Small laboratories still fill 96-well plates by hand, which is slow and uneven.
We want to offer them an enclosed benchtop pipetting workstation, about 300 a year.

1. Six places for ware with the SBS footprint (127.76 × 85.48 mm). Three take plates and reservoirs up to 50 mm high, three take trays of 96 tips.
2. It moves 5 to 200 µL, eight channels at 9 mm pitch or one at a time. Error at most 5% at 5 µL and 2% at 200 µL.
3. It uses our 200 µL disposable tips: 50 mm long, mouth 5.2 mm narrowing by 0.07 mm per mm, collar 7 mm across and 8 mm high, seated 7 mm deep with up to 20 N each. Used tips go into a washable bin, untouched by hand, with room for one tray's worth.
4. It fills a 96-well plate, with fresh tips throughout, in 15 minutes.
5. The bench space is 800 mm wide and 650 mm deep, plugs included. Wall cupboards hang 950 mm above the bench, and the door must clear them in any position.
6. Mass at most 70 kg.
7. The door opens with one hand at no more than 30 N and stays where it is left. Opening it, or pressing a stop button, halts all motion until someone presses start. The head must not sink when the power fails.
8. Half a litre spilt on the work surface must not reach the electrics.
9. Rooms are at 15 to 35 °C. Everything the user reaches is wiped with 70% ethanol.
10. It connects to 230 V through a C14 inlet and to a PC through a USB type B socket.
11. Parts and assembly should cost no more than €6,000 at this volume.

---

**What the tips ask of the machine**

Pressing on eight tips takes 8 × 20 = 160 N, the largest load on the machine. Twelve rounds in 15 minutes leave 75 s a round, so speed is not the difficulty. At 5 µL the permitted error is 0.25 µL, so the pump must move in finer steps than that.

**Six places in 800 by 650**

Six places in one row at 150 mm pitch need 5 × 150 + 140 = 890 mm, which is too wide. Two across and three deep would add 120 mm to a cabinet that is already 570 mm deep over its stop button and rear screws. Three by two fits, at 150 × 120 mm pitch.

The tips hang 34 mm below their tray's seat. The rear three nests therefore stand on 50 mm posts and have drilled floors, while the front three stand on the deck. The bin stands at the left.

**A cantilever instead of a moving bridge**

A bridge would need a guide at each side and a drive that keeps both ends level. It would also carry the beam (1,897 mm² × 670 mm × 2.7 g/cm³ = 3.4 kg) and 1.2 kg of rails back and forth. The cost aim decides for a fixed beam at the rear, with an arm that reaches forward from it.

The price is a tipping moment. The rear trays lie 169 mm in front of the beam's middle: 160 × 0.169 = 27 N m. Two 15 mm ball rails, 41.5 mm apart and with two carriages each, take it. The worst carriage sees 27,000/41.5/2 + 40 from the lift + 68 from the sideways offset = about 430 N, against a rating of 4.61 kN.

The beam is a closed aluminium box, 63.5 × 101 mm with 6.35 mm walls, the top one faced to 5.75 mm. An open channel of that wall would be over a hundred times softer in twist. The arm is 15 mm plate, 120 mm high, and 60 mm where it stands on its carriage.

**Belts across, a screw downwards**

X and Y use toothed belts and steppers. X moves 72 mm a turn, or 0.02 mm at a sixteenth of a 200-step motor's step. Each cone's lead-in is 3.75 mm across and enters a 5.2 mm mouth, so it tolerates 0.7 mm of error. Ball screws would cost more for accuracy that nothing uses.

A belt on Z would need a brake to hold the head without current. A Tr8 × 2 screw locks itself. At 0.3 N m and 30% efficiency it pushes 0.3 × 2π × 0.3 / 0.002 = 283 N; its nut is rated at 200 N. It makes only 20 mm/s. Three visits of about 200 mm down and up take 30 s, which the 75 s allows.

Travels are 450 × 220 × 150 mm. They bring a single tip on the rear cone to every row, and the cones over the bin.

**Eight pistons and one motor**

A 3 mm piston displaces 7.07 µL per mm, so 200 µL takes 28 mm and the 36 mm stroke gives 254 µL. One full step of 0.01 mm is 0.07 µL. A 5 mm piston would give 0.2 µL a step, nearly the whole error at 5 µL.

The pistons are ground 316 stainless steel, each sealed by an O-ring squeezed from 1.5 to 1.25 mm (17%). They hang in one drive bar with 0.2 mm of side play, so each centres itself in its PEEK sleeve. Springs and an anti-backlash nut take up the axial play.

The same motor strips the tips. Below zero the bar has 2.9 mm for blow-out, then meets two push rods and drives the stripper 6.1 mm down. A second actuator would add weight, wiring and cost.

Above its lead-in, each cone is 0.04 mm larger than the tip once seated, so the tip's plastic stretches and seals.

**A door under a cupboard**

A sash that slides up would need some 1.3 m of height. A door hinged at the top and stopped at 100° reaches 861 mm over its handle. Without the strip at its hinges it weighs about 1.7 kg, with its centre 0.33 m from the hinge: 5.5 N m when level. Two friction hinges of 2.5 N m can't hold that alone, so two stays with friction sliders add the rest, and the ends of their slots stop the door.

The panes are polycarbonate, because ethanol crazes acrylic. Foam tape 0.6 mm thick takes up their growth with heat.

**Liquid above, mains below**

The electrics lie in the base, under a 12 mm aluminium deck with a basin 3 mm deep. With the nests in place it holds about 0.63 l, and every hole in it is blind. Foam strips 3.5 mm thick close the 2.5 mm gaps to the side and rear panels. A steel deck of the same size would add 18 kg and break the mass limit.

Supply, board and fan sit on a drawer that pulls out at the rear, with deck and gantry left in place. If only the board's program read the stop button and the door, a fault in it could leave the head driving on over a hand, and so could one welded contact. Two relays on the board, one behind the other, therefore carry the motor power. Each coil is fed straight through one of the button's two contacts and one of two door switches. Both coils return through a holding contact of each relay, in series, and only the start key bridges these. The board also puts the drivers to sleep, and leaves them so if it finds that one switch or relay has stuck.

**Made at 300 a year**

- Cabinet, covers and drawer are laser-cut, folded and powder coated. They need no tools of their own, but want holes clear of bends and relieved corners.
- Deck, nests, carriages and head blocks are milled from aluminium 6061, with few set-ups and stock drills.
- Cones, posts, sleeves and rods are turned.
- The bin holds liquid, so it is moulded in polypropylene without a seam. It is the only made piece that needs a mould.

Rails, belts, motors with lead screws, drag chains, hinges, supply, inlet, switches, sensors and seals are bought.

**Order of assembly**

1. Base with nuts, feet, fascia and earth studs.
2. Deck with seals and uprights, then nests.
3. Beam with rails, motor and belt; then carriage and arm, saddle and Z column. Rails and plates are set square with a dial gauge.
4. Head plate onto the Z carriages; then the pump, built on the bench and leak-tested, against two dowel pins; motor and cover.
5. Side shells; silicone along the deck's front edge, in its rear corners and along the fascia's top; then trims, roof with door, stays, rear panel, and last the wired drawer.

**Check against the brief**

1. Places: met for eight tips at a time, as the stripper stays 51.5 mm above their ends and so clears a 50 mm plate; missed for one tip in the deepest plates. At a single-tip pick-up the idle cones pass 58 mm above the front nests' floors. A tip reaches 43 mm below the idle cones, so with one tip the last 7 mm of a 50 mm plate can be out of reach. The tip's length is given, so the buyer must say whether single tips may leave that much in such plates.
2. Volume range: met, 254 µL. Accuracy: to be tested by weighing water.
3. Tips: seating force met by the Z drive, 160 N needed and 200 N allowed by the nut; how far the arm gives under it is to be tested. Bin: to be tested. It holds 0.38 l, and the tips fall 15 mm from one wall, so they may heap up.
4. Plate time: to be tested; about 45 s a round gives 9 minutes.
5. Space: met. 707 mm wide and 570 mm deep leave 93 and 80 mm for plugs; 861 mm high with the door open, under cupboards at 950 mm.
6. Mass: met, at most 60 kg.
7. Door: to be tested; the estimate is 26 N at most. Its hold depends on how the stays' lock nuts are set. Halting and restart: to be tested, also with each door switch and relay held closed in turn. Head without power: met by the self-locking screw, whose thread climbs 2 / (π × 7) = 0.09, less than the friction of brass on steel, 0.1 to 0.2.
8. Spill: met for what lands in the basin, 0.63 l on a level bench. Half a litre leaves 0.6 mm of depth, so it runs over if the bench falls more than 1.2 mm across the basin's width: the feet must become adjustable, or the basin deeper. Mains lies below, so the deck's front edge and rear corners are sealed with silicone; foam there would be scraped off as the side shells slide in. What runs off the front reaches the fascia's top edge, behind which the base is open for the stop button's contacts. That opening ends 1 mm below the edge, as one ending 1 mm above it would leave a slot over the contacts, and silicone closes the joint. Splashes at all these joints are to be tested.
9. Ethanol: the materials are chosen for it; the coating and the plastics of panes and lamp are to be tested. Temperature inside the base at 35 °C: to be tested.
10. Connections: met for the sockets, a C14 inlet at the right that feeds a 230 V supply, and a USB type B socket at the rear. The board's end of the USB link is still to be drawn.
11. Cost: not costed; parts and assembly must be priced against the €6,000 before release. The cantilever, belts, folded sheet and shared piston motor serve it.

Trade-offs: Z is slow. Trays whose tips sit below the rim serve eight-channel work only, which leaves single tips open: the buyer must say whether such trays are in use. The large sheets' cut edges are broken by hand.

The model that follows leaves the silicone undrawn, and its board is a bare plate, without the two relays and their circuit. It has no remedy for single tips in the deepest plates. The board's circuit, still to be drawn, the levelling, the costing and the buyer's answers about these plates and the trays hold up its release.

design.py (build123d, millimetres) builds the pieces and their assembly, and ends with product, the parts list, where each made piece names the folder of its shop programs. Its other words: bodies: what moves as one, the first standing still; joins: how the copies of a body hold; joints: a tree, each at 0 in the pose drawn; stops: copies that meet at the end of a range; loops: pins that close a linkage; couples: gears, screws, belts and cables; followers: pushed along until they touch; springs: their two ends; cables: drawn only; order: each copy with the way it comes from, and how far; show: about six seconds of the product at work; along: threaded on before the wire is fixed; bends: pressed aside as the other moves; carries: the load of its use; yearly: how many are made in a year; spec: the ratings, loads, sizes and flows of such a product. Part 1 of 5:

FILE: design.py
"""Enclosed benchtop pipetting workstation: an X-Y-Z gantry carries an eight-channel air-displacement head over six SBS nests."""
from functools import cache
from itertools import product as each_of
from math import copysign, cos, radians, sin, sqrt
from typing import NamedTuple

from build123d import *


X, Y, Z = Vector(1, 0, 0), Vector(0, 1, 0), Vector(0, 0, 1)
UP = (Align.CENTER, Align.CENTER, Align.MIN)
DOWN = (Align.CENTER, Align.CENTER, Align.MAX)
CUT = Mode.SUBTRACT


# ---------------------------------------------------------------- kinds of size

class Block(NamedTuple):
    """The room that a piece or feature takes. A piece's origin is the middle of its block's underside."""
    left: float
    right: float
    front: float
    back: float
    bottom: float
    top: float

    def but(self, **faces):
        return self._replace(**faces)

    def mirrored(self):
        return self.but(left=-self.right, right=-self.left)

    @property
    def size(self):
        return Vector(self.right - self.left, self.back - self.front, self.top - self.bottom)

    @property
    def middle(self):
        return Vector(self.left, self.front, self.bottom) + self.size / 2

    @property
    def at(self):
        return Pos(self.middle.X, self.middle.Y, self.bottom)


class Screws(NamedTuple):
    """A pattern of screws or studs. It places them, and gives the holes to both pieces that they join."""
    name: str
    kind: str
    d: int
    length: float
    way: Vector  # where the shanks point
    points: list  # where the heads bear
    sunk: float = 0  # depth of the counterbores

    def nuts(self, name, kind, grip):
        """The nuts that bear from the other side."""
        return Screws(name, kind, self.d, self.length - grip, -self.way, [point + self.way * grip for point in self.points])

    @property
    def places(self):
        return [Plane(point, z_dir=-self.way).location for point in self.points]


class Guide(NamedTuple):
    """A miniature ball rail and its carriage."""
    wide: float
    high: float
    pitch: float
    seat: float  # height at which the rail's screws bear
    top: float
    gap: float
    block_wide: float
    block_long: float
    steel: float  # the carriage's body between its plastic end caps
    along: float
    across: float


class Drive(NamedTuple):
    """A toothed belt and its pulleys."""
    turn: float  # travel a turn
    outer: float
    face: float
    flange: float
    rim: float
    hub: float
    bore: float
    set_screw: int
    belt_wide: float
    belt_thick: float


class Coil(NamedTuple):
    """A compression spring."""
    wire: float
    outer: float
    coils: float
    free: float
    fitted: float


class Earth(NamedTuple):
    """An earth stud in its panel, with a toothed washer, a ring for each lead and a lock nut."""
    panel: str
    place: Plane  # x lies along the first ring
    gauge: float
    leads: int = 1

    def level(self, i):
        return Plane(self.place.offset(self.gauge + TOOTHED[2] + i * TAG).location * Rot(0, 0, 45 * i))


def about(middle, pitch, count=2):
    return tuple(middle + pitch * (i - (count - 1) / 2) for i in range(count))


def grid(*axes):
    return [Vector(point) for point in each_of(*[a if isinstance(a, tuple) else (a,) for a in axes])]


def round_nut(axis, top):
    """Where the four screws of a lead nut bear on its flange."""
    return [Vector(axis.X, axis.Y, top + NUT_FLANGE) + way * NUT_CIRCLE / 2 for way in (X, Y, -X, -Y)]


def inward(point):
    """The point's places at the left and the right, each looking to the middle."""
    return [Plane((side * point.X, point.Y, point.Z), x_dir=Z, z_dir=X * -side) for side in (-1, 1)]


# ---------------------------------------------------------------- standard parts and stock

CAP, BUTTON, SUNK = SCREW_KINDS = "ISO4762", "ISO7380", "ISO10642"
HEX, THIN_HEX, NYLOC, CLINCH = NUT_KINDS = "ISO4032", "ISO4035", "ISO10511", "CLINCH"
PITCH = {3: 0.5, 4: 0.7, 5: 0.8, 6: 1, 8: 1}  # the tapped M8 threads have the fine pitch
CLEAR = {3: 3.4, 4: 4.5, 5: 5.5, 6: 6.6, 8: 9}
COUNTERBORE = {3: 6.5, 4: 7.5, 5: 10, 6: 11}
CAP_HEAD = {3: (5.5, 2.5), 4: (7, 3), 5: (8.5, 4), 6: (10, 5)}  # diameter, key
BUTTON_HEAD = {3: (5.7, 2), 4: (7.6, 2.5), 5: (9.5, 3), 6: (10.5, 4)}
NUT = {3: (5.5, 2.4), 4: (7, 3.2), 5: (8, 4.7), 6: (10, 5.2), 8: (13, 6.8)}  # across flats, height
NYLOC_HIGH = {4: 5, 5: 6.2, 6: 7}
THIN_NUT, CLINCH_HOLE, STANDOFF_HOLE = 4, 5.4, 4.2
STUD, WASHER_FACE, WASHER, WAVE, TAG = 4, (9, 4.3), 0.8, 0.5, 0.8  # M4 clinch studs, washers and earth tags; the wave washer is drawn flat
TOOTHED, LARGE_WASHER = (8, 4.3, 0.5), (15, 5.3, 1)  # outside, bore, thickness; the teeth are left off
MGN15 = Guide(15, 10, 40, 5.5, 16, 4, 32, 42.1, 26.7, 20, 25)
MGN9 = Guide(9, 6.5, 20, 3, 10, 2, 20, 39.9, 29.9, 16, 15)
HTD3 = Drive(72, 22.16, 10.3, 26, 1.2, 7.5, 8, 4, 9, 1.18)
GT2 = Drive(40, 12.22, 7, 16, 1, 7, 5, 3, 6, 0.63)
NEMA17, NEMA17_HOLES, NEMA17_PILOT = 42.3, 31, 22
NEMA17_POINTS = grid(about(0, NEMA17_HOLES), about(0, NEMA17_HOLES), 0)
NEMA23, NEMA23_HOLES, NEMA23_PILOT, NEMA23_FLANGE = 56.4, 47.14, 38.1, 5
LEAD, NUT_BORE, NUT_CIRCLE, NUT_FLANGE, NUT_HIGH = 2, 10.4, 16, 3.5, 18  # Tr8 x 2 screw and its flanged nut
BUFFER, SENSOR_LONG, OFF_RAIL = 10, 25, 13  # stop pins and home sensors stand beside their rails
HOME = 5  # a carriage's steel reaches its sensor's axis this far before the stop pin
CHAIN_WIDE, CHAIN_HIGH, CHAIN_HOLES = 24, 20, (6, 16)
SBS, SBS_FLANGE, WELL_PITCH = (127.76, 85.48), 2.41, 9
STRIP, SKIN, PLATE, DOOR_SKIN, THICK = 0.3, 1.52, 1.9, 2.28, 3.04
PANE, TAPE, TAPE_WIDE = 2.4, 0.6, 10  # foam tape takes up the panes' growth with heat
GLAZING = PANE + TAPE
EDGE_BREAK = 0.3  # on the cut edges that a hand meets: milled on plate, brushed on sheet

# ---------------------------------------------------------------- cabinet

HALF, HEIGHT, CORNER, FOOT_HIGH, LIP = 350, 730, 32, 40, 22
BASE = Block(-318, 318, 18, 533.5, FOOT_HIGH, 141)
LEDGE, FLOOR, BASE_INSIDE = 25, BASE.bottom + PLATE, BASE.front + PLATE
CATCH_TAB = Block(238, 276, BASE.front, BASE_INSIDE, BASE.top - LEDGE, 156)
ROOF = Block(-300, 300, 26, BASE.back, HEIGHT - LIP, HEIGHT)
SHELL = Block(292, HALF, BASE.front, BASE.back, BASE.bottom - SKIN, HEIGHT)
SHELL_FRONT = SHELL.but(left=283, bottom=145, top=690)
SHELL_BACK = SHELL_FRONT.but(left=HALF - LEDGE, bottom=80)
SIDE_WINDOW, WINDOW_RADIUS = ((88, 167), (373, 167), (373, 520), (490, 520), (490, 672), (88, 672)), 20
SIDE_PANE = Block(HALF - SKIN - GLAZING, HALF - SKIN - TAPE, 76, 502, 156, 684)
VENTS, VENT = grid(HALF, about(226, 20, 11), 107), (8, 40)
INLET, INLET_HOLE = Plane((HALF, 460, 102), x_dir=Z, z_dir=X), (27.5, 47.5)
REAR_PANEL = SHELL.but(left=-HALF, front=BASE.back, back=BASE.back + SKIN)
VALANCE = Block(-217, 217, 54, 79, 681, HEIGHT - PLATE)
LAMP = Block(-205, 205, VALANCE.front + SKIN, 72, 684, 700)
TRIM, TRIM_EDGE = Block(ROOF.right + 1, HALF, 0, BASE.front, 116, HEIGHT), 3
FASCIA, FASCIA_BEVEL, FASCIA_PANEL = Block(-HALF, HALF, 9, BASE.front, SHELL.bottom, 128), 4, 4
STOP, STOP_HOLE, STOP_TRAVEL = Vector(294, FASCIA.front, 94), 22.3, 5
KEYS, KEY_HOLE, KEY_ROOM, KEY_TRAVEL = grid((191, 223), FASCIA.front, 90), 16.2, 26, 2.5
FEET = Screws("Foot", "stud", 8, 20, Z, grid(about(0, 540), (52, 495), BASE.bottom))
SHELL_SCREWS = Screws("Shell screw", BUTTON, 4, 8, Z, grid(about(0, 608), about(275, 175, 3), SHELL.bottom))
ROOF_SCREWS = [Screws(f"{hand} roof screw", BUTTON, 4, 8, X * side, grid(side * (ROOF.right - PLATE), about(280, 200, 3), HEIGHT - 13))
               for hand, side in (("Left", -1), ("Right", 1))]
REAR_SCREWS = Screws("Rear screw", BUTTON, 4, 8, -Y, grid(about(0, 674), REAR_PANEL.back, about(420, 250, 3)))
TRIM_SCREWS = Screws("Trim screw", BUTTON, 4, 10, -Y, grid(about(0, 644), BASE.front + SKIN, about(TRIM.middle.Z, 223, 3)))
FASCIA_SCREWS = Screws("Fascia screw", CAP, 3, 6, -Y, grid(about(0, 250, 3), BASE_INSIDE, (60, 100)))
LAMP_SCREWS = Screws("Lamp screw", BUTTON, 3, 8, Y, grid(about(0, 390), VALANCE.front, LAMP.middle.Z))

# ---------------------------------------------------------------- the inlet's switch: at each pole a sprung plunger throws a contact blade over centre

ROCKER_AT, ROCKER_TILT, TRUNNION = Vector(0, 14, 2), 9, (2, 15)  # in the inlet; the tilt is to either side
POLES, SWITCH_PLAY = about(0, 7), 0.1
STEM, STEM_ROOM, PLUNGER, PLUNGER_REACH = (4, 10), 7.2, 2.5, 13  # the reach is from the trunnions to the middle of the knuckle, at rest
ROCKER_SPRING, ROCKER_RATE = Coil(0.25, 2.4, 8, 9, 6), 0.5  # N/mm
BLADE_LONG, BLADE_THICK, BLADE_TILT, FULCRUM = 12, 1, 20, 1
CUP_HIGH = PLUNGER_REACH * sin(radians(ROCKER_TILT)) / sin(radians(BLADE_TILT))  # the knuckle sits in a cup above the blade's fulcrum
FULCRUM_DEEP = PLUNGER_REACH * cos(radians(ROCKER_TILT)) + CUP_HIGH * cos(radians(BLADE_TILT))
PLUNGER_LIFT = PLUNGER_REACH + CUP_HIGH - FULCRUM_DEEP
FULCRUMS = [ROCKER_AT + (0, y, -FULCRUM_DEEP) for y in POLES]
ROCKER = INLET.location * Pos(ROCKER_AT) * Rot(0, -ROCKER_TILT, 0)
SPRING_SEATS = [Plane(ROCKER * Pos(0, y, -ROCKER_SPRING.fitted)) for y in POLES]

# ---------------------------------------------------------------- door

DOOR, DOOR_SWING = Block(0.5 - ROOF.right, ROOF.right - 0.5, 0, 17, 117, HEIGHT), 100
DOOR_WINDOW = ((232, 162), (240, 147), (282, 147), (282, 696))  # right half
DOOR_PANE = Block(-292, 292, DOOR_SKIN + TAPE, DOOR_SKIN + GLAZING, 122, 724)
HINGE_STRIP = Block(-294, 294, DOOR_PANE.back, ROOF.front - 1.5, 690, HEIGHT - 1.5)
HINGE_SEAT = 718.5  # the strip's top in front of the hinges; between them its flange shuts the slot to the roof against fingers
HINGE_LONG, HINGE_LEAF, HINGE_BARREL, HINGE_HOLES, HINGE_SPLIT = 60, 7, 16, 36, 37
HINGE_X = about(0, HINGE_STRIP.size.X - HINGE_LONG)  # the outer studs stand over the stiles
HINGE_Y, HINGE_Z = HINGE_STRIP.front + PLATE + HINGE_BARREL / 2, HEIGHT - PLATE - HINGE_BARREL / 2
HINGE_HOLES_X = sum((about(x, HINGE_HOLES) for x in HINGE_X), ())
HANDLE, HANDLE_FRONT, HANDLE_GAP = Block(-190, 190, -25, 0, 135, 155), 171, (162, 18)
PANE_HOLE = 12.5
DOOR_STUDS = Screws("Door stud", "stud", 6, 20, Y, grid(HINGE_HOLES_X, DOOR_SKIN, HINGE_Z - HINGE_HOLES / 2))
ROOF_STUDS = Screws("Roof stud", "stud", 6, 18, -Z, grid(HINGE_HOLES_X, HINGE_Y + HINGE_HOLES / 2, HEIGHT))
HANDLE_SCREWS = Screws("Handle screw", BUTTON, 5, 10, -Y, grid(about(0, 344), DOOR_SKIN, HANDLE.middle.Z))
CATCH = 10  # pot magnet, across and high
CATCHES = Screws("Catch magnet", "stud", 3, 8, Y, grid(about(0, 2 * CATCH_TAB.middle.X), BASE.front, 131))
DOOR_SWITCH = Screws("Door switch", "barrel", 8, 30, Y, grid(about(0, 430), 10, 128))  # one for each motor relay

# ---------------------------------------------------------------- door stays

STAY_LONG, STAY_WIDE, STAY_PLAY = 220, 11, 0.2
TRACK_THICK, TRACK_END, TRACK_FOOT = DOOR_SKIN, 22, 12
BUSH, PIVOT_BUSH, SLIDER_BUSH = (5.5, 4.1), 2, 2  # plastic bushes keep the studs' threads off eye and slot
PIVOT = Vector(DOOR.right, 11.5, HINGE_Z - 120)  # both studs are of the small-headed kind, for use near an edge
PIVOT_OPEN = (PIVOT - (0, HINGE_Y, HINGE_Z)).rotate(Axis.X, -DOOR_SWING) + (0, HINGE_Y, HINGE_Z)
SLIDER = PIVOT - (DOOR_SKIN + WASHER, 0, STAY_LONG)  # its nut is set to 16 N of drag: stays and hinges hold 1.5 times the door's moment
SLOT = SLIDER.Z - 2, round(PIVOT_OPEN.Z - sqrt(STAY_LONG ** 2 - (PIVOT_OPEN.Y - SLIDER.Y) ** 2) - STAY_PLAY / 2, 1)  # its top stops the door
TRACK = Block(SHELL_FRONT.left, SLIDER.X - PLATE - WASHER, 5.7, BASE.front, SLOT[0] - TRACK_END, SLOT[1] + TRACK_END)
TRACK_WEB = TRACK.but(left=TRACK.right - TRACK_THICK, back=2 * SLIDER.Y - TRACK.front)
PIVOT_STUD, PIVOT_WASHERS = 12, (DOOR_SKIN, DOOR_SKIN + WASHER + PIVOT_BUSH)
SLIDER_STUD, SLIDER_WASHERS = 12, (PLATE, PLATE + WASHER + TRACK_THICK)
TRACK_SCREWS = Screws("Track screw", BUTTON, 3, 6, -Y, grid(about(0, 2 * (TRACK.left + 4.5)), BASE.front + SKIN, about(TRACK.middle.Z, TRACK.size.Z - TRACK_FOOT)))

# ---------------------------------------------------------------- electrics in the base

DRAWER, DRAWER_EARS = Block(-205, 145, 380, BASE.back + DOOR_SKIN, BASE.bottom + 14, 136), 17  # it pulls out backward with all that it carries
DRAWER_FACE = DRAWER.but(left=DRAWER.left - DRAWER_EARS, right=DRAWER.right + DRAWER_EARS, front=BASE.back, bottom=DRAWER.bottom + 6)
HATCH = Block(DRAWER.left - 2, DRAWER.right + 2, BASE.back - PLATE, BASE.back, DRAWER.bottom - 2.5, 128)
SERVICE_WINDOW = REAR_PANEL.but(left=HATCH.left - DRAWER_EARS, right=HATCH.right + DRAWER_EARS, bottom=0, top=DRAWER.top + 2)
DRAWER_RESTS = grid(about(DRAWER.middle.X, 320), DRAWER.front + 20, BASE.bottom)
SUPPLY = Block(-25, 134, 390, 487, DRAWER.bottom + DOOR_SKIN, DRAWER.bottom + DOOR_SKIN + 30)
BOARD = Block(-200, -40, 390, 490, DRAWER.bottom + 8, DRAWER.bottom + 9.6)
FAN = Block(*about(BOARD.middle.X, 60), BASE.back - 25, BASE.back, 64, 124)  # right behind the stepper drivers
USB = Block(-198, -160, FAN.back - 20, FAN.back, 97, 111)
EARTH_STUD = 12
EARTHS = [Earth("Base", Plane((250, 470, BASE.bottom), X, Z), PLATE),  # the incoming earth has this stud to itself
          Earth("Base", Plane((200, 490, BASE.bottom), -X, Z), PLATE, 3), Earth("Base", Plane((-240, 440, BASE.bottom), Y, Z), PLATE, 4),
          Earth("Drawer", Plane((100, DRAWER.back, 108), X, -Y), DOOR_SKIN),
          Earth("Right shell", Plane((337, SHELL.back, 116), -Z, -Y), SKIN), Earth("Left shell", Plane((-337, SHELL.back, 116), -Z, -Y), SKIN),
          Earth("Roof", Plane((-270, 500, HEIGHT), -X, -Z), PLATE), Earth("Rear panel", Plane((-290, REAR_PANEL.back, 200), X, -Y), SKIN)]
DRAWER_SCREWS = Screws("Drawer screw", BUTTON, 4, 8, -Y, grid(about(DRAWER.middle.X, DRAWER.size.X + 20), DRAWER.back, about(95, 50)))
SUPPLY_SCREWS = Screws("Supply screw", BUTTON, 3, 5, Z, grid(about(SUPPLY.middle.X, 117), about(SUPPLY.middle.Y, 77), DRAWER.bottom))
BOARD_SCREWS = Screws("Board screw", CAP, 3, 6, -Z, grid(about(BOARD.middle.X, 75, 3), about(BOARD.middle.Y, 90), BOARD.top))
FAN_SCREWS = Screws("Fan screw", CAP, 4, 35, -Y, grid(about(FAN.middle.X, 50), DRAWER.back, about(FAN.middle.Z, 50)))
USB_SCREWS = Screws("Socket screw", BUTTON, 3, 8, -Y, grid(about(USB.middle.X, 28), DRAWER.back, USB.middle.Z))
PLUGS = {"supply": (72, -30), "stop": (72, 0), "door": (72, 14), "fan": (72, 28), "lamp": (-72, -28), "keys": (-72, -8),
         "signals": (-72, 14), "x home": (-62, 44), "x": (-42, 44), "y": (-16, 44), "z": (16, 44), "pistons": (42, 44),
         "usb": (-30, -44)}  # on the board, from its middle

# ---------------------------------------------------------------- deck

DECK = Block(-346, 346, 21, 531, BASE.top, 153)
BASIN = Block(-338, 338, 42, 426, 150, DECK.top)  # it holds a spill of 0.6 litres, and every hole in it is blind
EDGE_SEAL = (3.5, 10)  # foam strips shut the gaps to the shells and the rear panel
SIDE_SEAL = Block(DECK.right, DECK.right + EDGE_SEAL[0], DECK.front + 1, DECK.back - 1, DECK.top - EDGE_SEAL[1], DECK.top)
REAR_SEAL = SIDE_SEAL.but(left=0.5 - SHELL_BACK.left, right=SHELL_BACK.left - 0.5, front=DECK.back, back=DECK.back + EDGE_SEAL[0])
NEST, NEST_RECESS, NEST_RIM, LEAD_IN = (140, 98), (128.4, 86.2), 3, 0.8  # SBS nest
NEST_RELIEF, NEST_RELIEFS = COUNTERBORE[3], [about(0, size - 3) for size in NEST_RECESS]
GRIPPER_GAP, TIP_PASS = 40, 6.5  # the tips hang through the raised nests' floors, which bear the force of seating them
NEST_X, LOW_Y, RAISED_Y = about(56, 150, 3), 175, 295
NEST_HIGH, POST_HIGH, POST, POST_SUNK = 12, 50, 9.525, 4
LOW_FLOOR = BASIN.bottom + NEST_HIGH - NEST_RIM
NEST_FLOORS = grid(NEST_X, LOW_Y, LOW_FLOOR) + grid(NEST_X, RAISED_Y, LOW_FLOOR + POST_HIGH)
NEST_HOLES, POST_HOLES = grid(about(0, 100), 0, 0), grid(*NEST_RELIEFS, -POST_SUNK)
CLIP_WIDE, CLIP_TONGUE, CLIP_SCREW, CLIP_PRESS = 8, 3, -5.5, 0.7  # the screw lies under the nest's floor
CLIPS = {"End": Plane((-NEST[0] / 2, 0, 0), X, Z), "Back": Plane((36, NEST[1] / 2, 0), -Y, Z)}
CLIP_ROOMS = [Block(*about(clip.origin.X, wide), *about(clip.origin.Y, deep), -2, NEST_RIM)
              for clip, wide, deep in zip(CLIPS.values(), (18, CLIP_WIDE + 2), (CLIP_WIDE + 2, 18))]
WARE_HOME = 0.3  # the two springs push the ware into the front right corner
WARE = [floor + (X - Y) * WARE_HOME for floor in NEST_FLOORS]
RACK_HIGH, WAFER = 7.62, (111, 75, 1)  # tall SBS flange
RACK_FLOOR = RACK_HIGH - WAFER[2]  # the wafer lies flush, so that the idle cones clear the rim while the rear one takes a single tip
TIP_MOUTH, TIP_COLLAR, TIP_HOLE, TIP_LONG, TIP_SEAT = 5.2, (7, 8), 5.8, 50, 7  # 200 µL tip
TIP_TOP = RACK_FLOOR + WAFER[2] + TIP_COLLAR[1]
BIN, BIN_WALL, BIN_CORNER, BIN_DRAFT = Block(-241, -167, 114, 212, BASIN.bottom - 4, 207), 2, 6, 1
BIN_DIMPLE, GATE_POCKET = 0.8, (20, 1.5)  # the gate lies in the dimple, over a pocket in the deck that clears its vestige
BIN_SEAT = Block(*about(BIN.middle.X, BIN.size.X - 1), *about(BIN.middle.Y, BIN.size.Y - 1), BIN.bottom, DECK.top)
DECK_CABLE, DECK_CABLE_HOLE = Vector(-250, 492, DECK.top), 20
DECK_EARTH = Screws("Deck earth screw", BUTTON, 4, 8, -Z, grid(-200, 492, DECK.top + TAG))
TAGS = [earth.level(i) for earth in EARTHS for i in range(earth.leads)] + [Plane(DECK_EARTH.points[0] - Z * TAG, -X, Z)]
DECK_SCREWS = Screws("Deck screw", SUNK, 4, 20, -Z, grid(about(0, 200, 3), (33, 519), DECK.top))
NEST_SCREWS = Screws("Nest screw", SUNK, 3, 14, -Z, [floor + hole for floor in NEST_FLOORS[:3] for hole in NEST_HOLES])
POST_SCREWS = Screws("Post screw", CAP, 3, 60, -Z, [floor + hole for floor in NEST_FLOORS[3:] for hole in POST_HOLES], sunk=POST_SUNK)
CLIP_SCREWS = [Screws(f"{name} clip screw", BUTTON, 3, 6, clip.x_dir, [floor + clip.from_local_coords((-STRIP, 0, CLIP_SCREW)) for floor in NEST_FLOORS])
               for name, clip in CLIPS.items()]

# ---------------------------------------------------------------- X axis

X_TRAVEL = (-25, 425)
BEAM, TUBE_HIGH, WALL = Block(-335, 335, 432, 495.5, 274, 375), 101.6, 6.35  # the tube's top is faced for the rails
BEAM_INSIDE = Block(BEAM.left, BEAM.right, BEAM.front + WALL, BEAM.back - WALL, BEAM.bottom + WALL, BEAM.bottom + TUBE_HIGH - WALL)
UPRIGHT = BEAM.but(left=310, bottom=DECK.top, top=BEAM.bottom)
SPLASH, SPLASH_STEP = Block(-UPRIGHT.left, UPRIGHT.left, BEAM.front - SKIN, BEAM.front, DECK.top + 0.5, 286), (-246, 272)
X_RAIL, X_RAIL_MIDDLE, X_RAILS, X_BLOCKS = 560, -10, about(BEAM.middle.Y, 41.5), (-240, -180)
X_MOTOR, X_BELT, X_SPAN, MOTOR_WINDOW = Vector(-282, BEAM_INSIDE.front, 312), 417.65, 564, 60
X_PULLEY = Plane((X_MOTOR.X, X_BELT, X_MOTOR.Z), x_dir=Z, z_dir=Y)
X_IDLER, TENSION = Plane(X_PULLEY.origin + X * X_SPAN, x_dir=Z, z_dir=Y), 6
CARRIAGE = Block(-278, -158, 424, 504, BEAM.top + MGN15.top, 400)
X_CLAMP = Block(-225, -195, 404, CARRIAGE.front, X_MOTOR.Z + HTD3.outer / 2, CARRIAGE.top)
X_GRIP = X_CLAMP.but(bottom=X_CLAMP.bottom - 4, top=X_CLAMP.bottom)
TRAY = Block(-230, 150, BEAM.back, 531, 350, 377)
X_CHAIN, X_CHAIN_SIZE = Plane((-220, 518, TRAY.top), x_dir=X, z_dir=Z), (42, 153, 233)
UPRIGHT_HOLES = about(0, 2 * UPRIGHT.middle.X), about(BEAM.middle.Y, 36)
UPRIGHT_SCREWS = Screws("Upright screw", CAP, 6, 25, Z, grid(*UPRIGHT_HOLES, DECK.bottom))
BEAM_SCREWS = Screws("Beam screw", CAP, 6, 16, -Z, grid(*UPRIGHT_HOLES, BEAM_INSIDE.bottom), sunk=TUBE_HIGH)
SPLASH_SCREWS = Screws("Splash screw", BUTTON, 3, 8, Y, grid(about(-18, 214, 3), SPLASH.front, BEAM.bottom + WALL / 2))
X_RAIL_SCREWS = Screws("X rail screw", CAP, 3, 10, -Z, grid(about(X_RAIL_MIDDLE, MGN15.pitch, 14), X_RAILS, BEAM.top + MGN15.seat))
X_MOTOR_SCREWS = Screws("X motor screw", CAP, 5, 10, -Y, grid(about(X_MOTOR.X, NEMA23_HOLES), X_MOTOR.Y + NEMA23_FLANGE, about(X_MOTOR.Z, NEMA23_HOLES)))
X_AXLE = Screws("X idler screw", BUTTON, 5, 40, Y, [X_IDLER.origin - Y * (HTD3.face / 2 + HTD3.rim + 1)])
CARRIAGE_SCREWS = Screws("Carriage screw", CAP, 3, 12, -Z, [p for b in grid(X_BLOCKS, X_RAILS, 0) for p in grid(about(b.X, MGN15.along), about(b.Y, MGN15.across), CARRIAGE.top)])
X_CLAMP_SCREWS = Screws("X clamp screw", CAP, 4, 20, Y, grid(about(X_CLAMP.middle.X, 16), X_CLAMP.back - 12, CARRIAGE.middle.Z), sunk=8)
X_GRIP_SCREWS = Screws("X grip screw", CAP, 3, 10, Z, grid(about(X_CLAMP.middle.X, 16), X_CLAMP.front + 4.5, X_GRIP.bottom))
TRAY_SCREWS = Screws("Tray screw", BUTTON, 4, 8, -Y, grid(about(TRAY.middle.X, 150, 3), TRAY.front + SKIN, 359))

# ---------------------------------------------------------------- Y axis

Y_TRAVEL = (-40, 180)  # a single tip on the rear cone reaches every row
ARM, ARM_STEP = Block(CARRIAGE.left, -263, 97, 500, 340, 460), CARRIAGE.front - 2
Y_RAIL, Y_RAILS, Y_BLOCK = 280, about(380, 48), 168
Y_RAIL_MIDDLE = ARM.front + Y_RAIL / 2
BRACKET = Block(-245, -236, 428, 482, CARRIAGE.top, ARM.top)
Y_MOTOR, Y_BELT, Y_SPAN = Vector(BRACKET.right, BRACKET.middle.Y, 436), -257.7, 345
Y_PULLEY = Plane((Y_BELT, Y_MOTOR.Y, Y_MOTOR.Z), x_dir=Z, z_dir=X)
Y_IDLER = Plane(Y_PULLEY.origin - Y * Y_SPAN, x_dir=Z, z_dir=-X)
ARM_COVER = Block(-305, ARM.right, ARM.front - 6, 420, ARM.bottom - SKIN, ARM.top + SKIN)
ARM_CAP = ARM.but(left=ARM_COVER.left + SKIN, front=ARM_COVER.front, back=ARM.front)
X_LUG = Block(-298, ARM.right, ARM.back, 530, 424, TRAY.top + 2 * X_CHAIN_SIZE[0] + CHAIN_HIGH + 1 + SKIN)
Y_CHAIN, Y_CHAIN_SIZE = Plane((-288, 215, ARM_COVER.top), x_dir=-Y, z_dir=Z), (45, 112, 42)
SADDLE = Block(ARM.right + MGN15.top, -209, 126, 184, 337, 423)
Y_CLAMP = Block(ARM.right + 1, -238, Y_BLOCK - 8, Y_BLOCK + 8, SADDLE.top, Y_MOTOR.Z - GT2.outer / 2)
Y_GRIP = Y_CLAMP.but(bottom=Y_CLAMP.top, top=Y_CLAMP.top + 3)
ARM_SCREWS = Screws("Arm screw", SUNK, 5, 20, Z, grid(ARM.middle.X, about(462, 30, 3), CARRIAGE.bottom))
BRACKET_SCREWS = Screws("Bracket screw", SUNK, 4, 16, Z, grid(BRACKET.middle.X, about(BRACKET.middle.Y, 32), CARRIAGE.bottom))
Y_RAIL_SCREWS = Screws("Y rail screw", CAP, 3, 12, -X, grid(ARM.right + MGN15.seat, about(Y_RAIL_MIDDLE, MGN15.pitch, 7), Y_RAILS))
Y_MOTOR_SCREWS = Screws("Y motor screw", CAP, 3, 12, X, grid(BRACKET.left, about(Y_MOTOR.Y, NEMA17_HOLES), about(Y_MOTOR.Z, NEMA17_HOLES)))
Y_AXLE = Screws("Y idler screw", BUTTON, 5, 35, -X, [Y_IDLER.origin + X * (GT2.face / 2 + GT2.rim + 1)])
COVER_TOP_SCREWS, COVER_UNDER_SCREWS = [
    Screws(f"Arm cover {name} screw", BUTTON, 3, 8, way, grid(ARM.middle.X, (230, 400), z) + grid(x, ARM_CAP.middle.Y, z))
    for name, way, x, z in (("top", -Z, ARM.middle.X, ARM_COVER.top), ("under", Z, ARM_COVER.left + 11, ARM_COVER.bottom))]
COVER_SIDE_SCREW = Screws("Arm cover side screw", BUTTON, 3, 8, X, grid(ARM_COVER.left, ARM_CAP.middle.Y, ARM.middle.Z))
X_LUG_SCREWS = Screws("X lug screw", BUTTON, 4, 8, -Y, grid(ARM.middle.X, ARM.back + SKIN, (432, 450)))
SADDLE_SCREWS = Screws("Saddle screw", CAP, 3, 20, -X, [p for z in Y_RAILS for p in grid(SADDLE.left + 16.5, about(Y_BLOCK, MGN15.along), about(z, MGN15.across))], sunk=22)
Y_GRIP_SCREWS = Screws("Y grip screw", CAP, 3, 16, -Z, grid(SADDLE.left + 4.5, about(Y_BLOCK, 9), Y_GRIP.top))

# ---------------------------------------------------------------- Z axis

Z_TRAVEL = (-120, 30)
COLUMN = Block(SADDLE.right, -200, 105, 183, 305, 573)
HEAD_Y, Z_RAIL, Z_RAIL_MIDDLE, Z_BLOCKS = 150, 240, 436, (459, 502)
Z_CAP = Block(-257, COLUMN.left, 112, 224, 554, COLUMN.top)
Z_MOTOR = Vector(Z_CAP.middle.X, 201, Z_CAP.top)
NUT_BLOCK = Block(SADDLE.left + 1, COLUMN.right + MGN15.top, Z_MOTOR.Y - 13, Z_MOTOR.Y + 13, 490, 510)
HOOD = Block(-316, -207, 131, Z_CAP.back + SKIN, 505, 617)
GROMMET, GROMMET_HOLE = Vector(-226, HOOD.front, 586), 12
Y_LUG = Block(Y_CHAIN.origin.X - CHAIN_WIDE / 2, -235, Z_CAP.front, HOOD.front - 1, Z_CAP.top, Z_CAP.top + SKIN)
CABLE_CLAMP, CABLE_NOTCH = Block(Z_CAP.left, -212, Z_CAP.front - 10, Z_CAP.front, 551, Z_CAP.top), (-237, 5.5)  # middle, width; the notch only guides the cables, and their tie is left off
SPACERS = [Block(-231, COLUMN.left, COLUMN.front, 125, z, z + 22) for z in (309, 527)]
CHAIN_STRIP = Block(-246, SPACERS[0].left, 70, SPACERS[0].back, 319, SPACERS[1].top)
Z_CHAIN, Z_CHAIN_SIZE = Plane((CHAIN_STRIP.right, CHAIN_STRIP.front + CHAIN_WIDE / 2, 535), x_dir=-Z, z_dir=X), (32, 112, 127)
COLUMN_SCREWS = Screws("Column screw", BUTTON, 5, 20, -X, grid(COLUMN.right, about(HEAD_Y, 35), Y_RAILS))
Z_RAIL_SCREWS = Screws("Z rail screw", CAP, 3, 12, -X, grid(COLUMN.right + MGN15.seat, HEAD_Y, about(Z_RAIL_MIDDLE, MGN15.pitch, 6)))
Z_CAP_SCREWS = Screws("Z cap screw", BUTTON, 5, 20, -X, grid(COLUMN.right, (132, 176), Z_CAP.middle.Z))
Z_MOTOR_SCREWS = Screws("Z motor screw", CAP, 3, 12, Z, grid(about(Z_MOTOR.X, NEMA17_HOLES), about(Z_MOTOR.Y, NEMA17_HOLES), Z_MOTOR.Z - 8.5), sunk=11)
Z_NUT_SCREWS = Screws("Z nut screw", CAP, 3, 10, -Z, round_nut(Z_MOTOR, NUT_BLOCK.top))
HOOD_SCREWS = Screws("Hood screw", BUTTON, 3, 8, -Y, grid(about(Z_MOTOR.X, 14), HOOD.back, Z_CAP.middle.Z - 2))
Y_LUG_SCREWS = Screws("Y lug screw", CAP, 3, 6, -Z, grid((-251, -241), Y_LUG.middle.Y, Y_LUG.top))
CABLE_CLAMP_SCREWS = Screws("Cable clamp screw", CAP, 5, 12, Y, grid(about(CABLE_NOTCH[0], 22), CABLE_CLAMP.middle.Y, CABLE_CLAMP.middle.Z), sunk=5)
STRIP_SCREWS = Screws("Strip screw", CAP, 4, 30, X, grid(CHAIN_STRIP.right - SKIN, SPACERS[0].middle.Y, (SPACERS[0].top - 6, SPACERS[1].bottom + 6)))
X_CHAIN_SCREWS, Y_CHAIN_SCREWS, Z_CHAIN_SCREWS = [
    Screws(f"{axis} chain screw", BUTTON, 3, 6, plane.z_dir, [plane.from_local_coords((x, 0, -SKIN)) for x in CHAIN_HOLES])
    for axis, plane in zip("XYZ", (X_CHAIN, Y_CHAIN, Z_CHAIN))]

# ---------------------------------------------------------------- head

STROKE = (-9, 36)  # under 0: blow-out, then ejection
HEAD = Block(NUT_BLOCK.right, -92, 100, 222, 341, 645)
APRON = HEAD.but(front=96, top=397)
HEAD_PLATE = Block(HEAD.left, HEAD.left + 9, HEAD.front + 2, HEAD.back - SKIN, HEAD.bottom, HEAD.top - SKIN)
CHANNEL_X, CHANNELS = -159, about(HEAD_Y, WELL_PITCH, 8)
CYLINDERS = Block(HEAD_PLATE.right, -147, HEAD_Y - 47, HEAD_Y + 47, 340, 400)
PISTON, PISTON_LONG, PISTON_HEAD, PISTON_LEAD_IN, BORE = 3, 78, 1.5, 0.4, 3.4
RETURN_SPRING = Coil(0.6, 7, 6, 23, 17)
PISTON_SPRING = Coil(0.4, 3, 5, 7.2, 5)  # 5 N, three times the seal's drag, keeps each piston on its clip and the clip on the keeper
SLEEVE_SPRING = Coil(0.6, 7, 3, 8.2, 4.7)  # 5 N on the sleeve's collar keeps the O-ring on its seat's floor
SEAT, SEAT_MOUTH, SEAT_DEEP, SEAL_WIDE = 5.5, 6.3, 5.8, 1.8  # a 3 x 1.5 O-ring, so wide when squeezed, lies under each sleeve
SLEEVE, SLEEVE_BORE, SLEEVE_END, COLLAR = SEAT - 0.04, PISTON + 0.1, 4.5, (7, 1)  # both ends are alike; the upper one stops under the seal plate
SLEEVE_LONG = 2 * SLEEVE_END + COLLAR[1]
SEAT_FLOOR = CYLINDERS.top - SEAT_DEEP
COLLAR_TOP = SEAT_FLOOR + SEAL_WIDE + SLEEVE_END + COLLAR[1]
CONE_SEAL = (6, 0.8)  # recess of a 4 x 1 O-ring
CONE_END, CONE_TAPER, TAPER_LONG, CONE_LEAD_IN = 4.75, 0.07, 10, 0.5  # 200 µL tip cone
CONE_SHANK, CONE_LONG, CONE_BORE, CONE_FLANGE = CONE_END + TAPER_LONG * CONE_TAPER, 28, 2.4, (7.5, 2)
CONE_PLATE = CYLINDERS.but(left=2 * CHANNEL_X - CYLINDERS.right, bottom=CYLINDERS.bottom - 6, top=CYLINDERS.bottom)
SEAL_PLATE = CONE_PLATE.but(front=HEAD_Y - 37, back=HEAD_Y + 37, bottom=CYLINDERS.top, top=CYLINDERS.top + 2.5)
SEAL_RIB = Block(*about(CHANNEL_X, 10.6), SEAL_PLATE.front, SEAL_PLATE.back, SEAL_PLATE.bottom, SEAL_PLATE.bottom + 8)  # it houses the springs
DRIVE_BAR = Block(HEAD_PLATE.right + MGN9.top, -123, HEAD_Y - 46, HEAD_Y + 46, 426, 458)
KEEPER = DRIVE_BAR.but(left=DRIVE_BAR.left + 1, right=-143, bottom=DRIVE_BAR.bottom - THICK, top=DRIVE_BAR.bottom)
STRIPPER = DRIVE_BAR.but(left=CHANNEL_X - 6.5, right=CHANNEL_X + 6.5, bottom=320.5, top=320.5 + THICK)
ROD, ROD_LONG, ROD_HOLE, RODS = 5, 96.5, 5.2, about(HEAD_Y, 82)
EJECT = KEEPER.bottom + STROKE[0] - STRIPPER.top - ROD_LONG
PISTON_CLIP, ROD_CLIP, CLIP_PLAY = (2.3, 6, 0.6), (4, 9, 0.7), 0.05  # E-clips: groove, outside, thickness
DATUM_PIN = (4, 16)  # the block's top bears on two dowel pins, so that it comes back level after a change of seals
DATUM_PINS = grid(HEAD_PLATE.left, about(HEAD_Y, 84), CYLINDERS.top + DATUM_PIN[0] / 2)
ROD_CLIPS = (CONE_PLATE.bottom - ROD_CLIP[2], CYLINDERS.top + RETURN_SPRING.fitted)
P_RAIL, P_RAIL_MIDDLE, P_RAIL_Y, P_BLOCK = 84, 458.5, 172, 445
SHELF = Block(HEAD_PLATE.right, -112, HEAD_Y - 36, HEAD_Y + 36, 520, 535)
P_MOTOR = Vector(-136, HEAD_Y, SHELF.top)
STATUS, LENS, LENS_PITCH = Block(-174, -107, HEAD.front + SKIN, 125, 575, 627), 28, 35
CABLE_SLOT, CABLE_SLOT_SIZE = Plane((-131.5, HEAD.front, 556), x_dir=X, z_dir=Y), (45, 7)
TIE_HOLES, LEAD_HOLE = grid(about(-112, 18), HEAD.front, 543), Vector(HEAD_PLATE.right, 210, 436)  # for the cables' tie, and the piston sensor's lead
Z_LUG = Block(CHAIN_STRIP.right + 2 * Z_CHAIN_SIZE[0] + CHAIN_HIGH + 1, -126, 72, HEAD.front, 520, 550)
HEAD_SCREWS = Screws("Head screw", CAP, 3, 8, -X, [p for z in Z_BLOCKS for p in grid(HEAD_PLATE.middle.X, about(HEAD_Y, MGN15.across), about(z, MGN15.along))], sunk=5)
NUT_BLOCK_SCREWS = Screws("Nut block screw", CAP, 4, 16, -X, grid(HEAD_PLATE.right, about(Z_MOTOR.Y, 14), NUT_BLOCK.middle.Z))
P_RAIL_SCREWS = Screws("Piston rail screw", CAP, 3, 8, -X, grid(HEAD_PLATE.right + MGN9.seat, P_RAIL_Y, about(P_RAIL_MIDDLE, MGN9.pitch, 4)))
CYLINDER_SCREWS = Screws("Cylinder screw", CAP, 3, 35, -X, grid(CYLINDERS.right, about(HEAD_Y, 6 * WELL_PITCH), (354, 384)))
CONE_SCREWS, SEAL_SCREWS = [
    Screws(name, CAP, 3, length, way, grid(about(CHANNEL_X, 17), about(HEAD_Y, 4 * WELL_PITCH), z))
    for name, length, way, z in (("Cone plate screw", 12, Z, CONE_PLATE.bottom), ("Seal plate screw", 8, -Z, SEAL_PLATE.top))]
STRIPPER_SCREWS = Screws("Stripper screw", SUNK, 3, 8, Z, grid(CHANNEL_X, RODS, STRIPPER.bottom))
KEEPER_SCREWS = Screws("Keeper screw", BUTTON, 3, 8, Z, grid(-149.5, about(HEAD_Y, 44), KEEPER.bottom))
DRIVE_BAR_SCREWS = Screws("Drive bar screw", CAP, 3, 20, -X, grid(DRIVE_BAR.left + 17.5, about(P_RAIL_Y, MGN9.across), about(P_BLOCK, MGN9.along)), sunk=25)
P_NUT_SCREWS = Screws("Piston nut screw", CAP, 3, 10, -Z, round_nut(P_MOTOR, DRIVE_BAR.top))
SHELF_SCREWS = Screws("Shelf screw", CAP, 5, 35, -X, grid(SHELF.left + 27, about(HEAD_Y, 56), SHELF.middle.Z), sunk=37)
P_MOTOR_SCREWS = Screws("Piston motor screw", CAP, 3, 12, Z, grid(about(P_MOTOR.X, NEMA17_HOLES), about(HEAD_Y, NEMA17_HOLES), SHELF.top - 8.5), sunk=7)
HEAD_TOP_SCREWS = Screws("Head cover top screw", BUTTON, 3, 8, -Z, grid(HEAD_PLATE.middle.X, about(HEAD.middle.Y, 80), HEAD.top))
HEAD_BACK_SCREWS = Screws("Head cover back screw", BUTTON, 3, 8, -Y, grid(HEAD_PLATE.middle.X, HEAD.back, (370, 600)))
STATUS_SCREWS = Screws("Status lamp screw", BUTTON, 3, 6, Y, grid(about(STATUS.middle.X, 58), HEAD.front, about(STATUS.middle.Z, 44)))
Z_LUG_SCREWS = Screws("Z lug screw", BUTTON, 3, 8, -Y, grid(Z_LUG.middle.X, HEAD.front + SKIN, about(Z_LUG.middle.Z, 16)))


# ---------------------------------------------------------------- ends of travel

def ends(blocks, travel, guide=MGN15):
    """Where the two stop pins stand that the carriages meet."""
    reach = (guide.block_long + BUFFER) / 2
    return blocks[0] + travel[0] - reach, blocks[-1] + travel[1] + reach


def home(block, end):
    """Where the sensor stands that sees a carriage near this end of its travel."""
    return block + end + copysign(MGN15.steel / 2 - HOME, end)


X_BUFFERS = Screws("X buffer", "buffer", 5, 8, -Z, grid(ends(X_BLOCKS, X_TRAVEL), X_RAILS[0] + OFF_RAIL, BEAM.top))
Y_BUFFERS = Screws("Y buffer", "buffer", 5, 8, -X, grid(ARM.right, ends([Y_BLOCK], Y_TRAVEL), Y_RAILS[0] + OFF_RAIL))
Z_BUFFERS = Screws("Z buffer", "buffer", 5, 8, -X, grid(COLUMN.right, HEAD_Y + OFF_RAIL, ends(Z_BLOCKS, Z_TRAVEL)))
P_BUFFERS = Screws("Piston buffer", "buffer", 5, 8, -X, grid(HEAD_PLATE.right, P_RAIL_Y, ends([P_BLOCK], STROKE, MGN9)))
X_SENSOR, Y_SENSOR, Z_SENSOR, P_SENSOR = [  # the gap is half the range: 0.75 to a steel carriage, 0.3 to aluminium
    Screws(f"{name} home sensor", "sensor", 8, SENSOR_LONG, way, [Vector(target) + way * gap]) for name, way, gap, target in (
        ("X", -Z, 0.75, (home(X_BLOCKS[0], X_TRAVEL[0]), X_RAILS[1] - OFF_RAIL, BEAM.top + MGN15.gap)),
        ("Y", -X, 0.75, (ARM.right + MGN15.gap, home(Y_BLOCK, Y_TRAVEL[0]), Y_RAILS[1] - OFF_RAIL)),
        ("Z", -X, 0.75, (COLUMN.right + MGN15.gap, HEAD_Y - OFF_RAIL, home(Z_BLOCKS[1], Z_TRAVEL[1]))),
        ("Piston", -X, 0.3, (DRIVE_BAR.left, DRIVE_BAR.back - 5, DRIVE_BAR.top + 8)))]  # its lead leaves behind the column
# two screws are parked in the beam; for transport they lock the carriage to the beam and the saddle to the arm
TRANSPORT_SCREWS = Screws("Transport screw", BUTTON, 5, 40, -Z, grid(295, about(BEAM.middle.Y, 20), BEAM.top))
X_TRANSPORT = TRANSPORT_SCREWS._replace(points=grid(X_BLOCKS[1], BEAM.middle.Y, CARRIAGE.top))
Y_TRANSPORT = TRANSPORT_SCREWS._replace(way=X, points=grid(ARM.left, Y_BLOCK, SADDLE.middle.Z))

# ---------------------------------------------------------------- nuts

SHELL_NUTS = SHELL_SCREWS.nuts("Floor clinch nut", CLINCH, SKIN + PLATE)
DECK_NUTS = DECK_SCREWS.nuts("Ledge clinch nut", CLINCH, DECK.size.Z + PLATE)
ROOF_NUTS = [screws.nuts(f"{hand} lip clinch nut", CLINCH, PLATE + SKIN) for hand, screws in zip(("Left", "Right"), ROOF_SCREWS)]
REAR_NUTS = REAR_SCREWS.nuts("Rear clinch nut", CLINCH, 2 * SKIN)
FOOT_NUTS = FEET.nuts("Foot nut", HEX, PLATE)
CATCH_NUTS = CATCHES.nuts("Magnet nut", HEX, PLATE)
DRAWER_NUTS = DRAWER_SCREWS.nuts("Drawer clinch nut", CLINCH, DOOR_SKIN + PLATE)
FAN_NUTS = FAN_SCREWS.nuts("Fan nut", NYLOC, DRAWER.back - FAN.front)
DOOR_NUTS = DOOR_STUDS.nuts("Door nut", NYLOC, GLAZING + PLATE + HINGE_LEAF)
HINGE_NUTS = ROOF_STUDS.nuts("Hinge nut", NYLOC, PLATE + HINGE_LEAF)
X_AXLE_NUT = X_AXLE.nuts("X idler nut", NYLOC, BEAM_INSIDE.front - X_AXLE.points[0].Y + LARGE_WASHER[2])
Y_AXLE_NUT = Y_AXLE.nuts("Y idler nut", NYLOC, Y_AXLE.points[0].X - ARM.left + LARGE_WASHER[2])
X_LOCK, Y_LOCK, Z_LOCK, P_LOCK = [
    sensor.nuts(sensor.name + " nut", THIN_HEX, (far.middle - sensor.points[0]).dot(sensor.way) + abs(far.size.dot(sensor.way)) / 2)
    for sensor, far in ((X_SENSOR, BEAM.but(bottom=BEAM_INSIDE.top)), (Y_SENSOR, ARM), (Z_SENSOR, COLUMN), (P_SENSOR, HEAD_PLATE))]
FASTENERS = [row for value in list(globals().values()) for row in (value if isinstance(value, list) else [value]) if isinstance(row, Screws)]


# ---------------------------------------------------------------- features

def solid(block, radius=0, axis=Axis.Z, mode=Mode.ADD):
    """A block, with its edges along the axis rounded."""
    with BuildPart() as tool:
        with Locations(block.middle):
            Box(*block.size)
        if radius:
            fillet(tool.edges().filter_by(axis), radius)
    add(tool.part, mode=mode)


def drill(points, way, d, depth):
    with Locations(*[Plane(point, z_dir=way) for point in points]):
        Cylinder(d / 2, depth, align=UP, mode=CUT)


def cleared(*patterns):
    """Clearance holes, with their counterbores or countersinks."""
    for screws in patterns:
        drill(screws.points, screws.way, CLEAR[screws.d], screws.length)
        if screws.sunk:
            drill(screws.points, -screws.way, COUNTERBORE[screws.d], screws.sunk)
        if screws.kind == SUNK:
            with Locations(*[Plane(point, z_dir=screws.way) for point in screws.points]):
                Cone(1.12 * screws.d, screws.d / 2, 0.62 * screws.d, align=UP, mode=CUT)


def tapped(*patterns, through=False):
    """Threads go 1.5 pitches past the screws' tips and their core holes as far again, or they go through."""
    for screws in patterns:
        pitch = PITCH[screws.d]
        drill(screws.points, screws.way, screws.d, screws.length + (5 if through else 1.5 * pitch))
        drill(screws.points, screws.way, screws.d - pitch, screws.length + 3 * pitch)


def clinched(*patterns):
    """Holes for self-clinching nuts."""
    for screws in patterns:
        drill(screws.points, screws.way, CLINCH_HOLE, screws.length)


def earthed(name):
    """The holes for a panel's earth studs."""
    for earth in EARTHS:
        if earth.panel == name:
            drill([earth.place.origin], earth.place.z_dir, STUD, earth.gauge)


def chain_end(plane, radius, fixed, moving):
    """Holes for the screws of a drag chain's moving end."""
    drill([plane.from_local_coords((fixed - moving + x, 0, 2 * radius + CHAIN_HIGH)) for x in CHAIN_HOLES], plane.z_dir, CLEAR[3], 25)


def flange(block, wall, edge, gauge, radius=None, relief=None, ears=0):
    """Folds the block's wall inward at an edge, as long and as high as the block; ears widen it past the bend."""
    outer, relief = radius or 2 * gauge, relief or gauge
    high, deep, long = (abs(block.size.dot(way)) for way in (wall, edge, edge.cross(wall)))
    plane = Plane(block.middle + wall * high / 2 + edge * deep / 2, x_dir=-edge, z_dir=edge.cross(wall))
    corner = (Align.MIN, Align.MIN, Align.CENTER)
    with Locations(plane):
        Box(outer, gauge, long, align=corner, mode=CUT)
        with Locations(*grid(0, 0, about(0, long + relief))):
            Box(outer + gauge, gauge, relief, align=corner, mode=CUT)
        with Locations((0, outer, 0)):
            Box(gauge, high - outer, long + 2 * ears, align=corner)
    with BuildSketch(plane) as bend:
        with Locations((outer, outer)):
            Circle(outer)
            Circle(outer - gauge, mode=CUT)
        Rectangle(outer, outer, align=Align.MIN, mode=Mode.INTERSECT)
    extrude(bend.sketch, long / 2, both=True)


def deburr(sheet, gauge, size):
    """Breaks the cut edges of a sheet on both sides. Holes come after it: clinch parts need them sharp."""
    cut, skin = set(), set()
    for face in sheet.faces():
        (cut if 2 * face.area / face.outer_wire().length < gauge else skin).update(face.edges())
    if size:
        chamfer([edge for edge in sheet.edges() if edge in cut and edge in skin], size)


def turned(*profile):
    """Revolves (diameter, z) corners about z."""
    with BuildSketch(Plane.XZ) as section:
        Polygon(*[(d / 2, z) for d, z in profile], align=None)
    revolve(section.sketch.faces(), Axis.Z)


def wells():
    return GridLocations(WELL_PITCH, WELL_PITCH, 12, 8)


def own(piece, block):
    """The piece about its own origin."""
    with BuildPart() as moved:
        add(block.at.inverse() * piece.part)
    return moved.part


# ---------------------------------------------------------------- cabinet

def make_base():
    with BuildPart() as base:
        solid(BASE.but(top=FLOOR))
        for edge in (-Y, Y):
            flange(BASE, -Z, edge, PLATE)
        flange(BASE.but(front=BASE.back - LEDGE), Y, Z, PLATE)
        flange(BASE.but(left=PLATE - CATCH_TAB.left, right=CATCH_TAB.left - PLATE, back=BASE.front + LEDGE), -Y, Z, PLATE)
        for tab in (CATCH_TAB, CATCH_TAB.mirrored()):
            solid(tab)
        solid(Block(STOP.X - 20, HALF, BASE.front, BASE_INSIDE, STOP.Z - 22, STOP.Z + 20), 3, Axis.Y, CUT)  # the fascia laps its upper edge
        drill(KEYS, Y, KEY_ROOM, BASE_INSIDE)
        solid(HATCH, 3, Axis.Y, CUT)
        cleared(FEET, FASCIA_SCREWS, CATCHES, DOOR_SWITCH)
        clinched(SHELL_SCREWS, DECK_SCREWS, DRAWER_SCREWS)
        drill(DRAWER_RESTS, Z, STANDOFF_HOLE, PLATE)
        earthed("Base")
    return own(base, BASE)

def make_drawer(broken=EDGE_BREAK):
    with BuildPart() as drawer:
        solid(DRAWER.but(top=SUPPLY.bottom))
        flange(DRAWER, -Z, Y, DOOR_SKIN)
        solid(DRAWER_FACE)
        with BuildSketch(Plane.XZ.offset(-DRAWER.back)):
            with Locations((FAN.middle.X, FAN.middle.Z)), GridLocations(0, 8, 1, 5):
                SlotOverall(50, 5)
            with Locations((USB.middle.X, USB.middle.Z)):
                RectangleRounded(13, 12, 1)
        extrude(amount=DOOR_SKIN, mode=CUT)
        deburr(drawer, DOOR_SKIN, broken)
        cleared(DRAWER_SCREWS, SUPPLY_SCREWS, FAN_SCREWS, USB_SCREWS)
        drill(BOARD_SCREWS.points, -Z, STANDOFF_HOLE, BOARD.top)
        earthed("Drawer")
    return own(drawer, DRAWER)


def shell(broken, vented):
    with BuildPart() as side:
        solid(SHELL.but(left=HALF - SKIN))
        flange(SHELL, X, -Z, SKIN, CORNER)
        flange(SHELL.but(left=ROOF.right), X, Z, SKIN, CORNER)
        flange(SHELL.but(left=ROOF.right, bottom=ROOF.bottom), Z, -X, SKIN)
        flange(SHELL_FRONT, X, -Y, SKIN)
        flange(SHELL_BACK, X, Y, SKIN)
        with BuildSketch(Plane.YZ.offset(HALF)) as window:
            Polygon(*SIDE_WINDOW, align=None)
            fillet(window.vertices(), WINDOW_RADIUS)
        if vented:
            with BuildSketch(Plane.YZ.offset(HALF)):
                with Locations(*[(vent.Y, vent.Z) for vent in VENTS]):
                    SlotOverall(VENT[1], VENT[0], rotation=90)
            with BuildSketch(INLET):
                RectangleRounded(*INLET_HOLE, 1)
        extrude(amount=-SKIN, mode=CUT)
        deburr(side, SKIN, broken)
        cleared(SHELL_SCREWS, TRIM_SCREWS, TRACK_SCREWS)
        earthed("Right shell")
        clinched(ROOF_SCREWS[1], REAR_SCREWS)
    return own(side, SHELL)


def make_left_shell(broken=EDGE_BREAK):
    with BuildPart() as side:
        add(mirror(shell(broken, vented=False), Plane.YZ, mode=Mode.PRIVATE))
    return side.part


def make_right_shell(broken=EDGE_BREAK):
    return shell(broken, vented=True)


def make_side_pane():
    with BuildPart() as pane:
        solid(SIDE_PANE, 10, Axis.X)
    return own(pane, SIDE_PANE)


def make_roof(broken=EDGE_BREAK):
    with BuildPart() as roof:
        solid(ROOF.but(bottom=HEIGHT - PLATE))
        for edge in (-X, X):
            flange(ROOF.but(front=ROOF.front + 6), Z, edge, PLATE, relief=6)  # the door's flanges swing into the reliefs
        deburr(roof, PLATE, broken)
        cleared(*ROOF_SCREWS)
        earthed("Roof")
        drill(ROOF_STUDS.points, -Z, ROOF_STUDS.d, PLATE)
    return own(roof, ROOF)


def make_valance():
    with BuildPart() as valance:
        solid(VALANCE.but(bottom=VALANCE.top - SKIN))
        flange(VALANCE, Z, -Y, SKIN)
        cleared(LAMP_SCREWS)
    return own(valance, VALANCE)


def make_rear_panel(broken=EDGE_BREAK):
    with BuildPart() as panel:
        solid(REAR_PANEL, CORNER, Axis.Y)
        solid(SERVICE_WINDOW, 6, Axis.Y, CUT)
        deburr(panel, SKIN, broken)
        cleared(REAR_SCREWS)
        earthed("Rear panel")
    return own(panel, REAR_PANEL)


def make_trim():
    with BuildPart() as trim:
        solid(TRIM)
        fillet(trim.edges().filter_by(Axis.Y).group_by(Axis.X)[-1], CORNER)
        fillet(trim.faces().sort_by(Axis.Y)[0].edges().sort_by(Axis.X)[1:], TRIM_EDGE)
        tapped(TRIM_SCREWS)
    return own(trim, TRIM)


def make_fascia():
    with BuildPart() as fascia:
        solid(FASCIA.but(top=FASCIA.top + CORNER), CORNER, Axis.Y)
        chamfer(fascia.faces().sort_by(Axis.Y)[0].edges(), FASCIA_BEVEL)
        solid(FASCIA.but(bottom=FASCIA.top, top=HEIGHT), mode=CUT)
        solid(Block(-HALF - 1, HALF + 1, 0, BASE.front, TRIM.bottom - 1, HEIGHT), CORNER + 1, Axis.Y, CUT)
        for points, hole, room in (([STOP], STOP_HOLE, 34), (KEYS, KEY_HOLE, KEY_ROOM)):
            drill(points, Y, hole, FASCIA.size.Y)
            drill([point + Y * FASCIA_PANEL for point in points], Y, room, FASCIA.size.Y)
        tapped(FASCIA_SCREWS)
    return own(fascia, FASCIA)


# ---------------------------------------------------------------- door

def make_door_frame(broken=EDGE_BREAK):
    with BuildPart() as frame:
        solid(DOOR.but(back=DOOR_SKIN))
        for edge in (-X, X):
            flange(DOOR, -Y, edge, DOOR_SKIN)
        with BuildSketch(Plane.XZ) as window:
            Polygon(*DOOR_WINDOW, *[(-x, z) for x, z in reversed(DOOR_WINDOW)], align=None)
            fillet(window.vertices(), 3)
        extrude(amount=-DOOR_SKIN, mode=CUT)
        deburr(frame, DOOR_SKIN, broken)
        cleared(HANDLE_SCREWS)
        for place in inward(PIVOT):
            drill([place.origin], place.z_dir, STUD, DOOR_SKIN)
    return own(frame, DOOR)


def make_door_pane():
    with BuildPart() as pane:
        solid(DOOR_PANE, 5, Axis.Y)
        drill(DOOR_STUDS.points + HANDLE_SCREWS.points, Y, PANE_HOLE, GLAZING)
    return own(pane, DOOR_PANE)
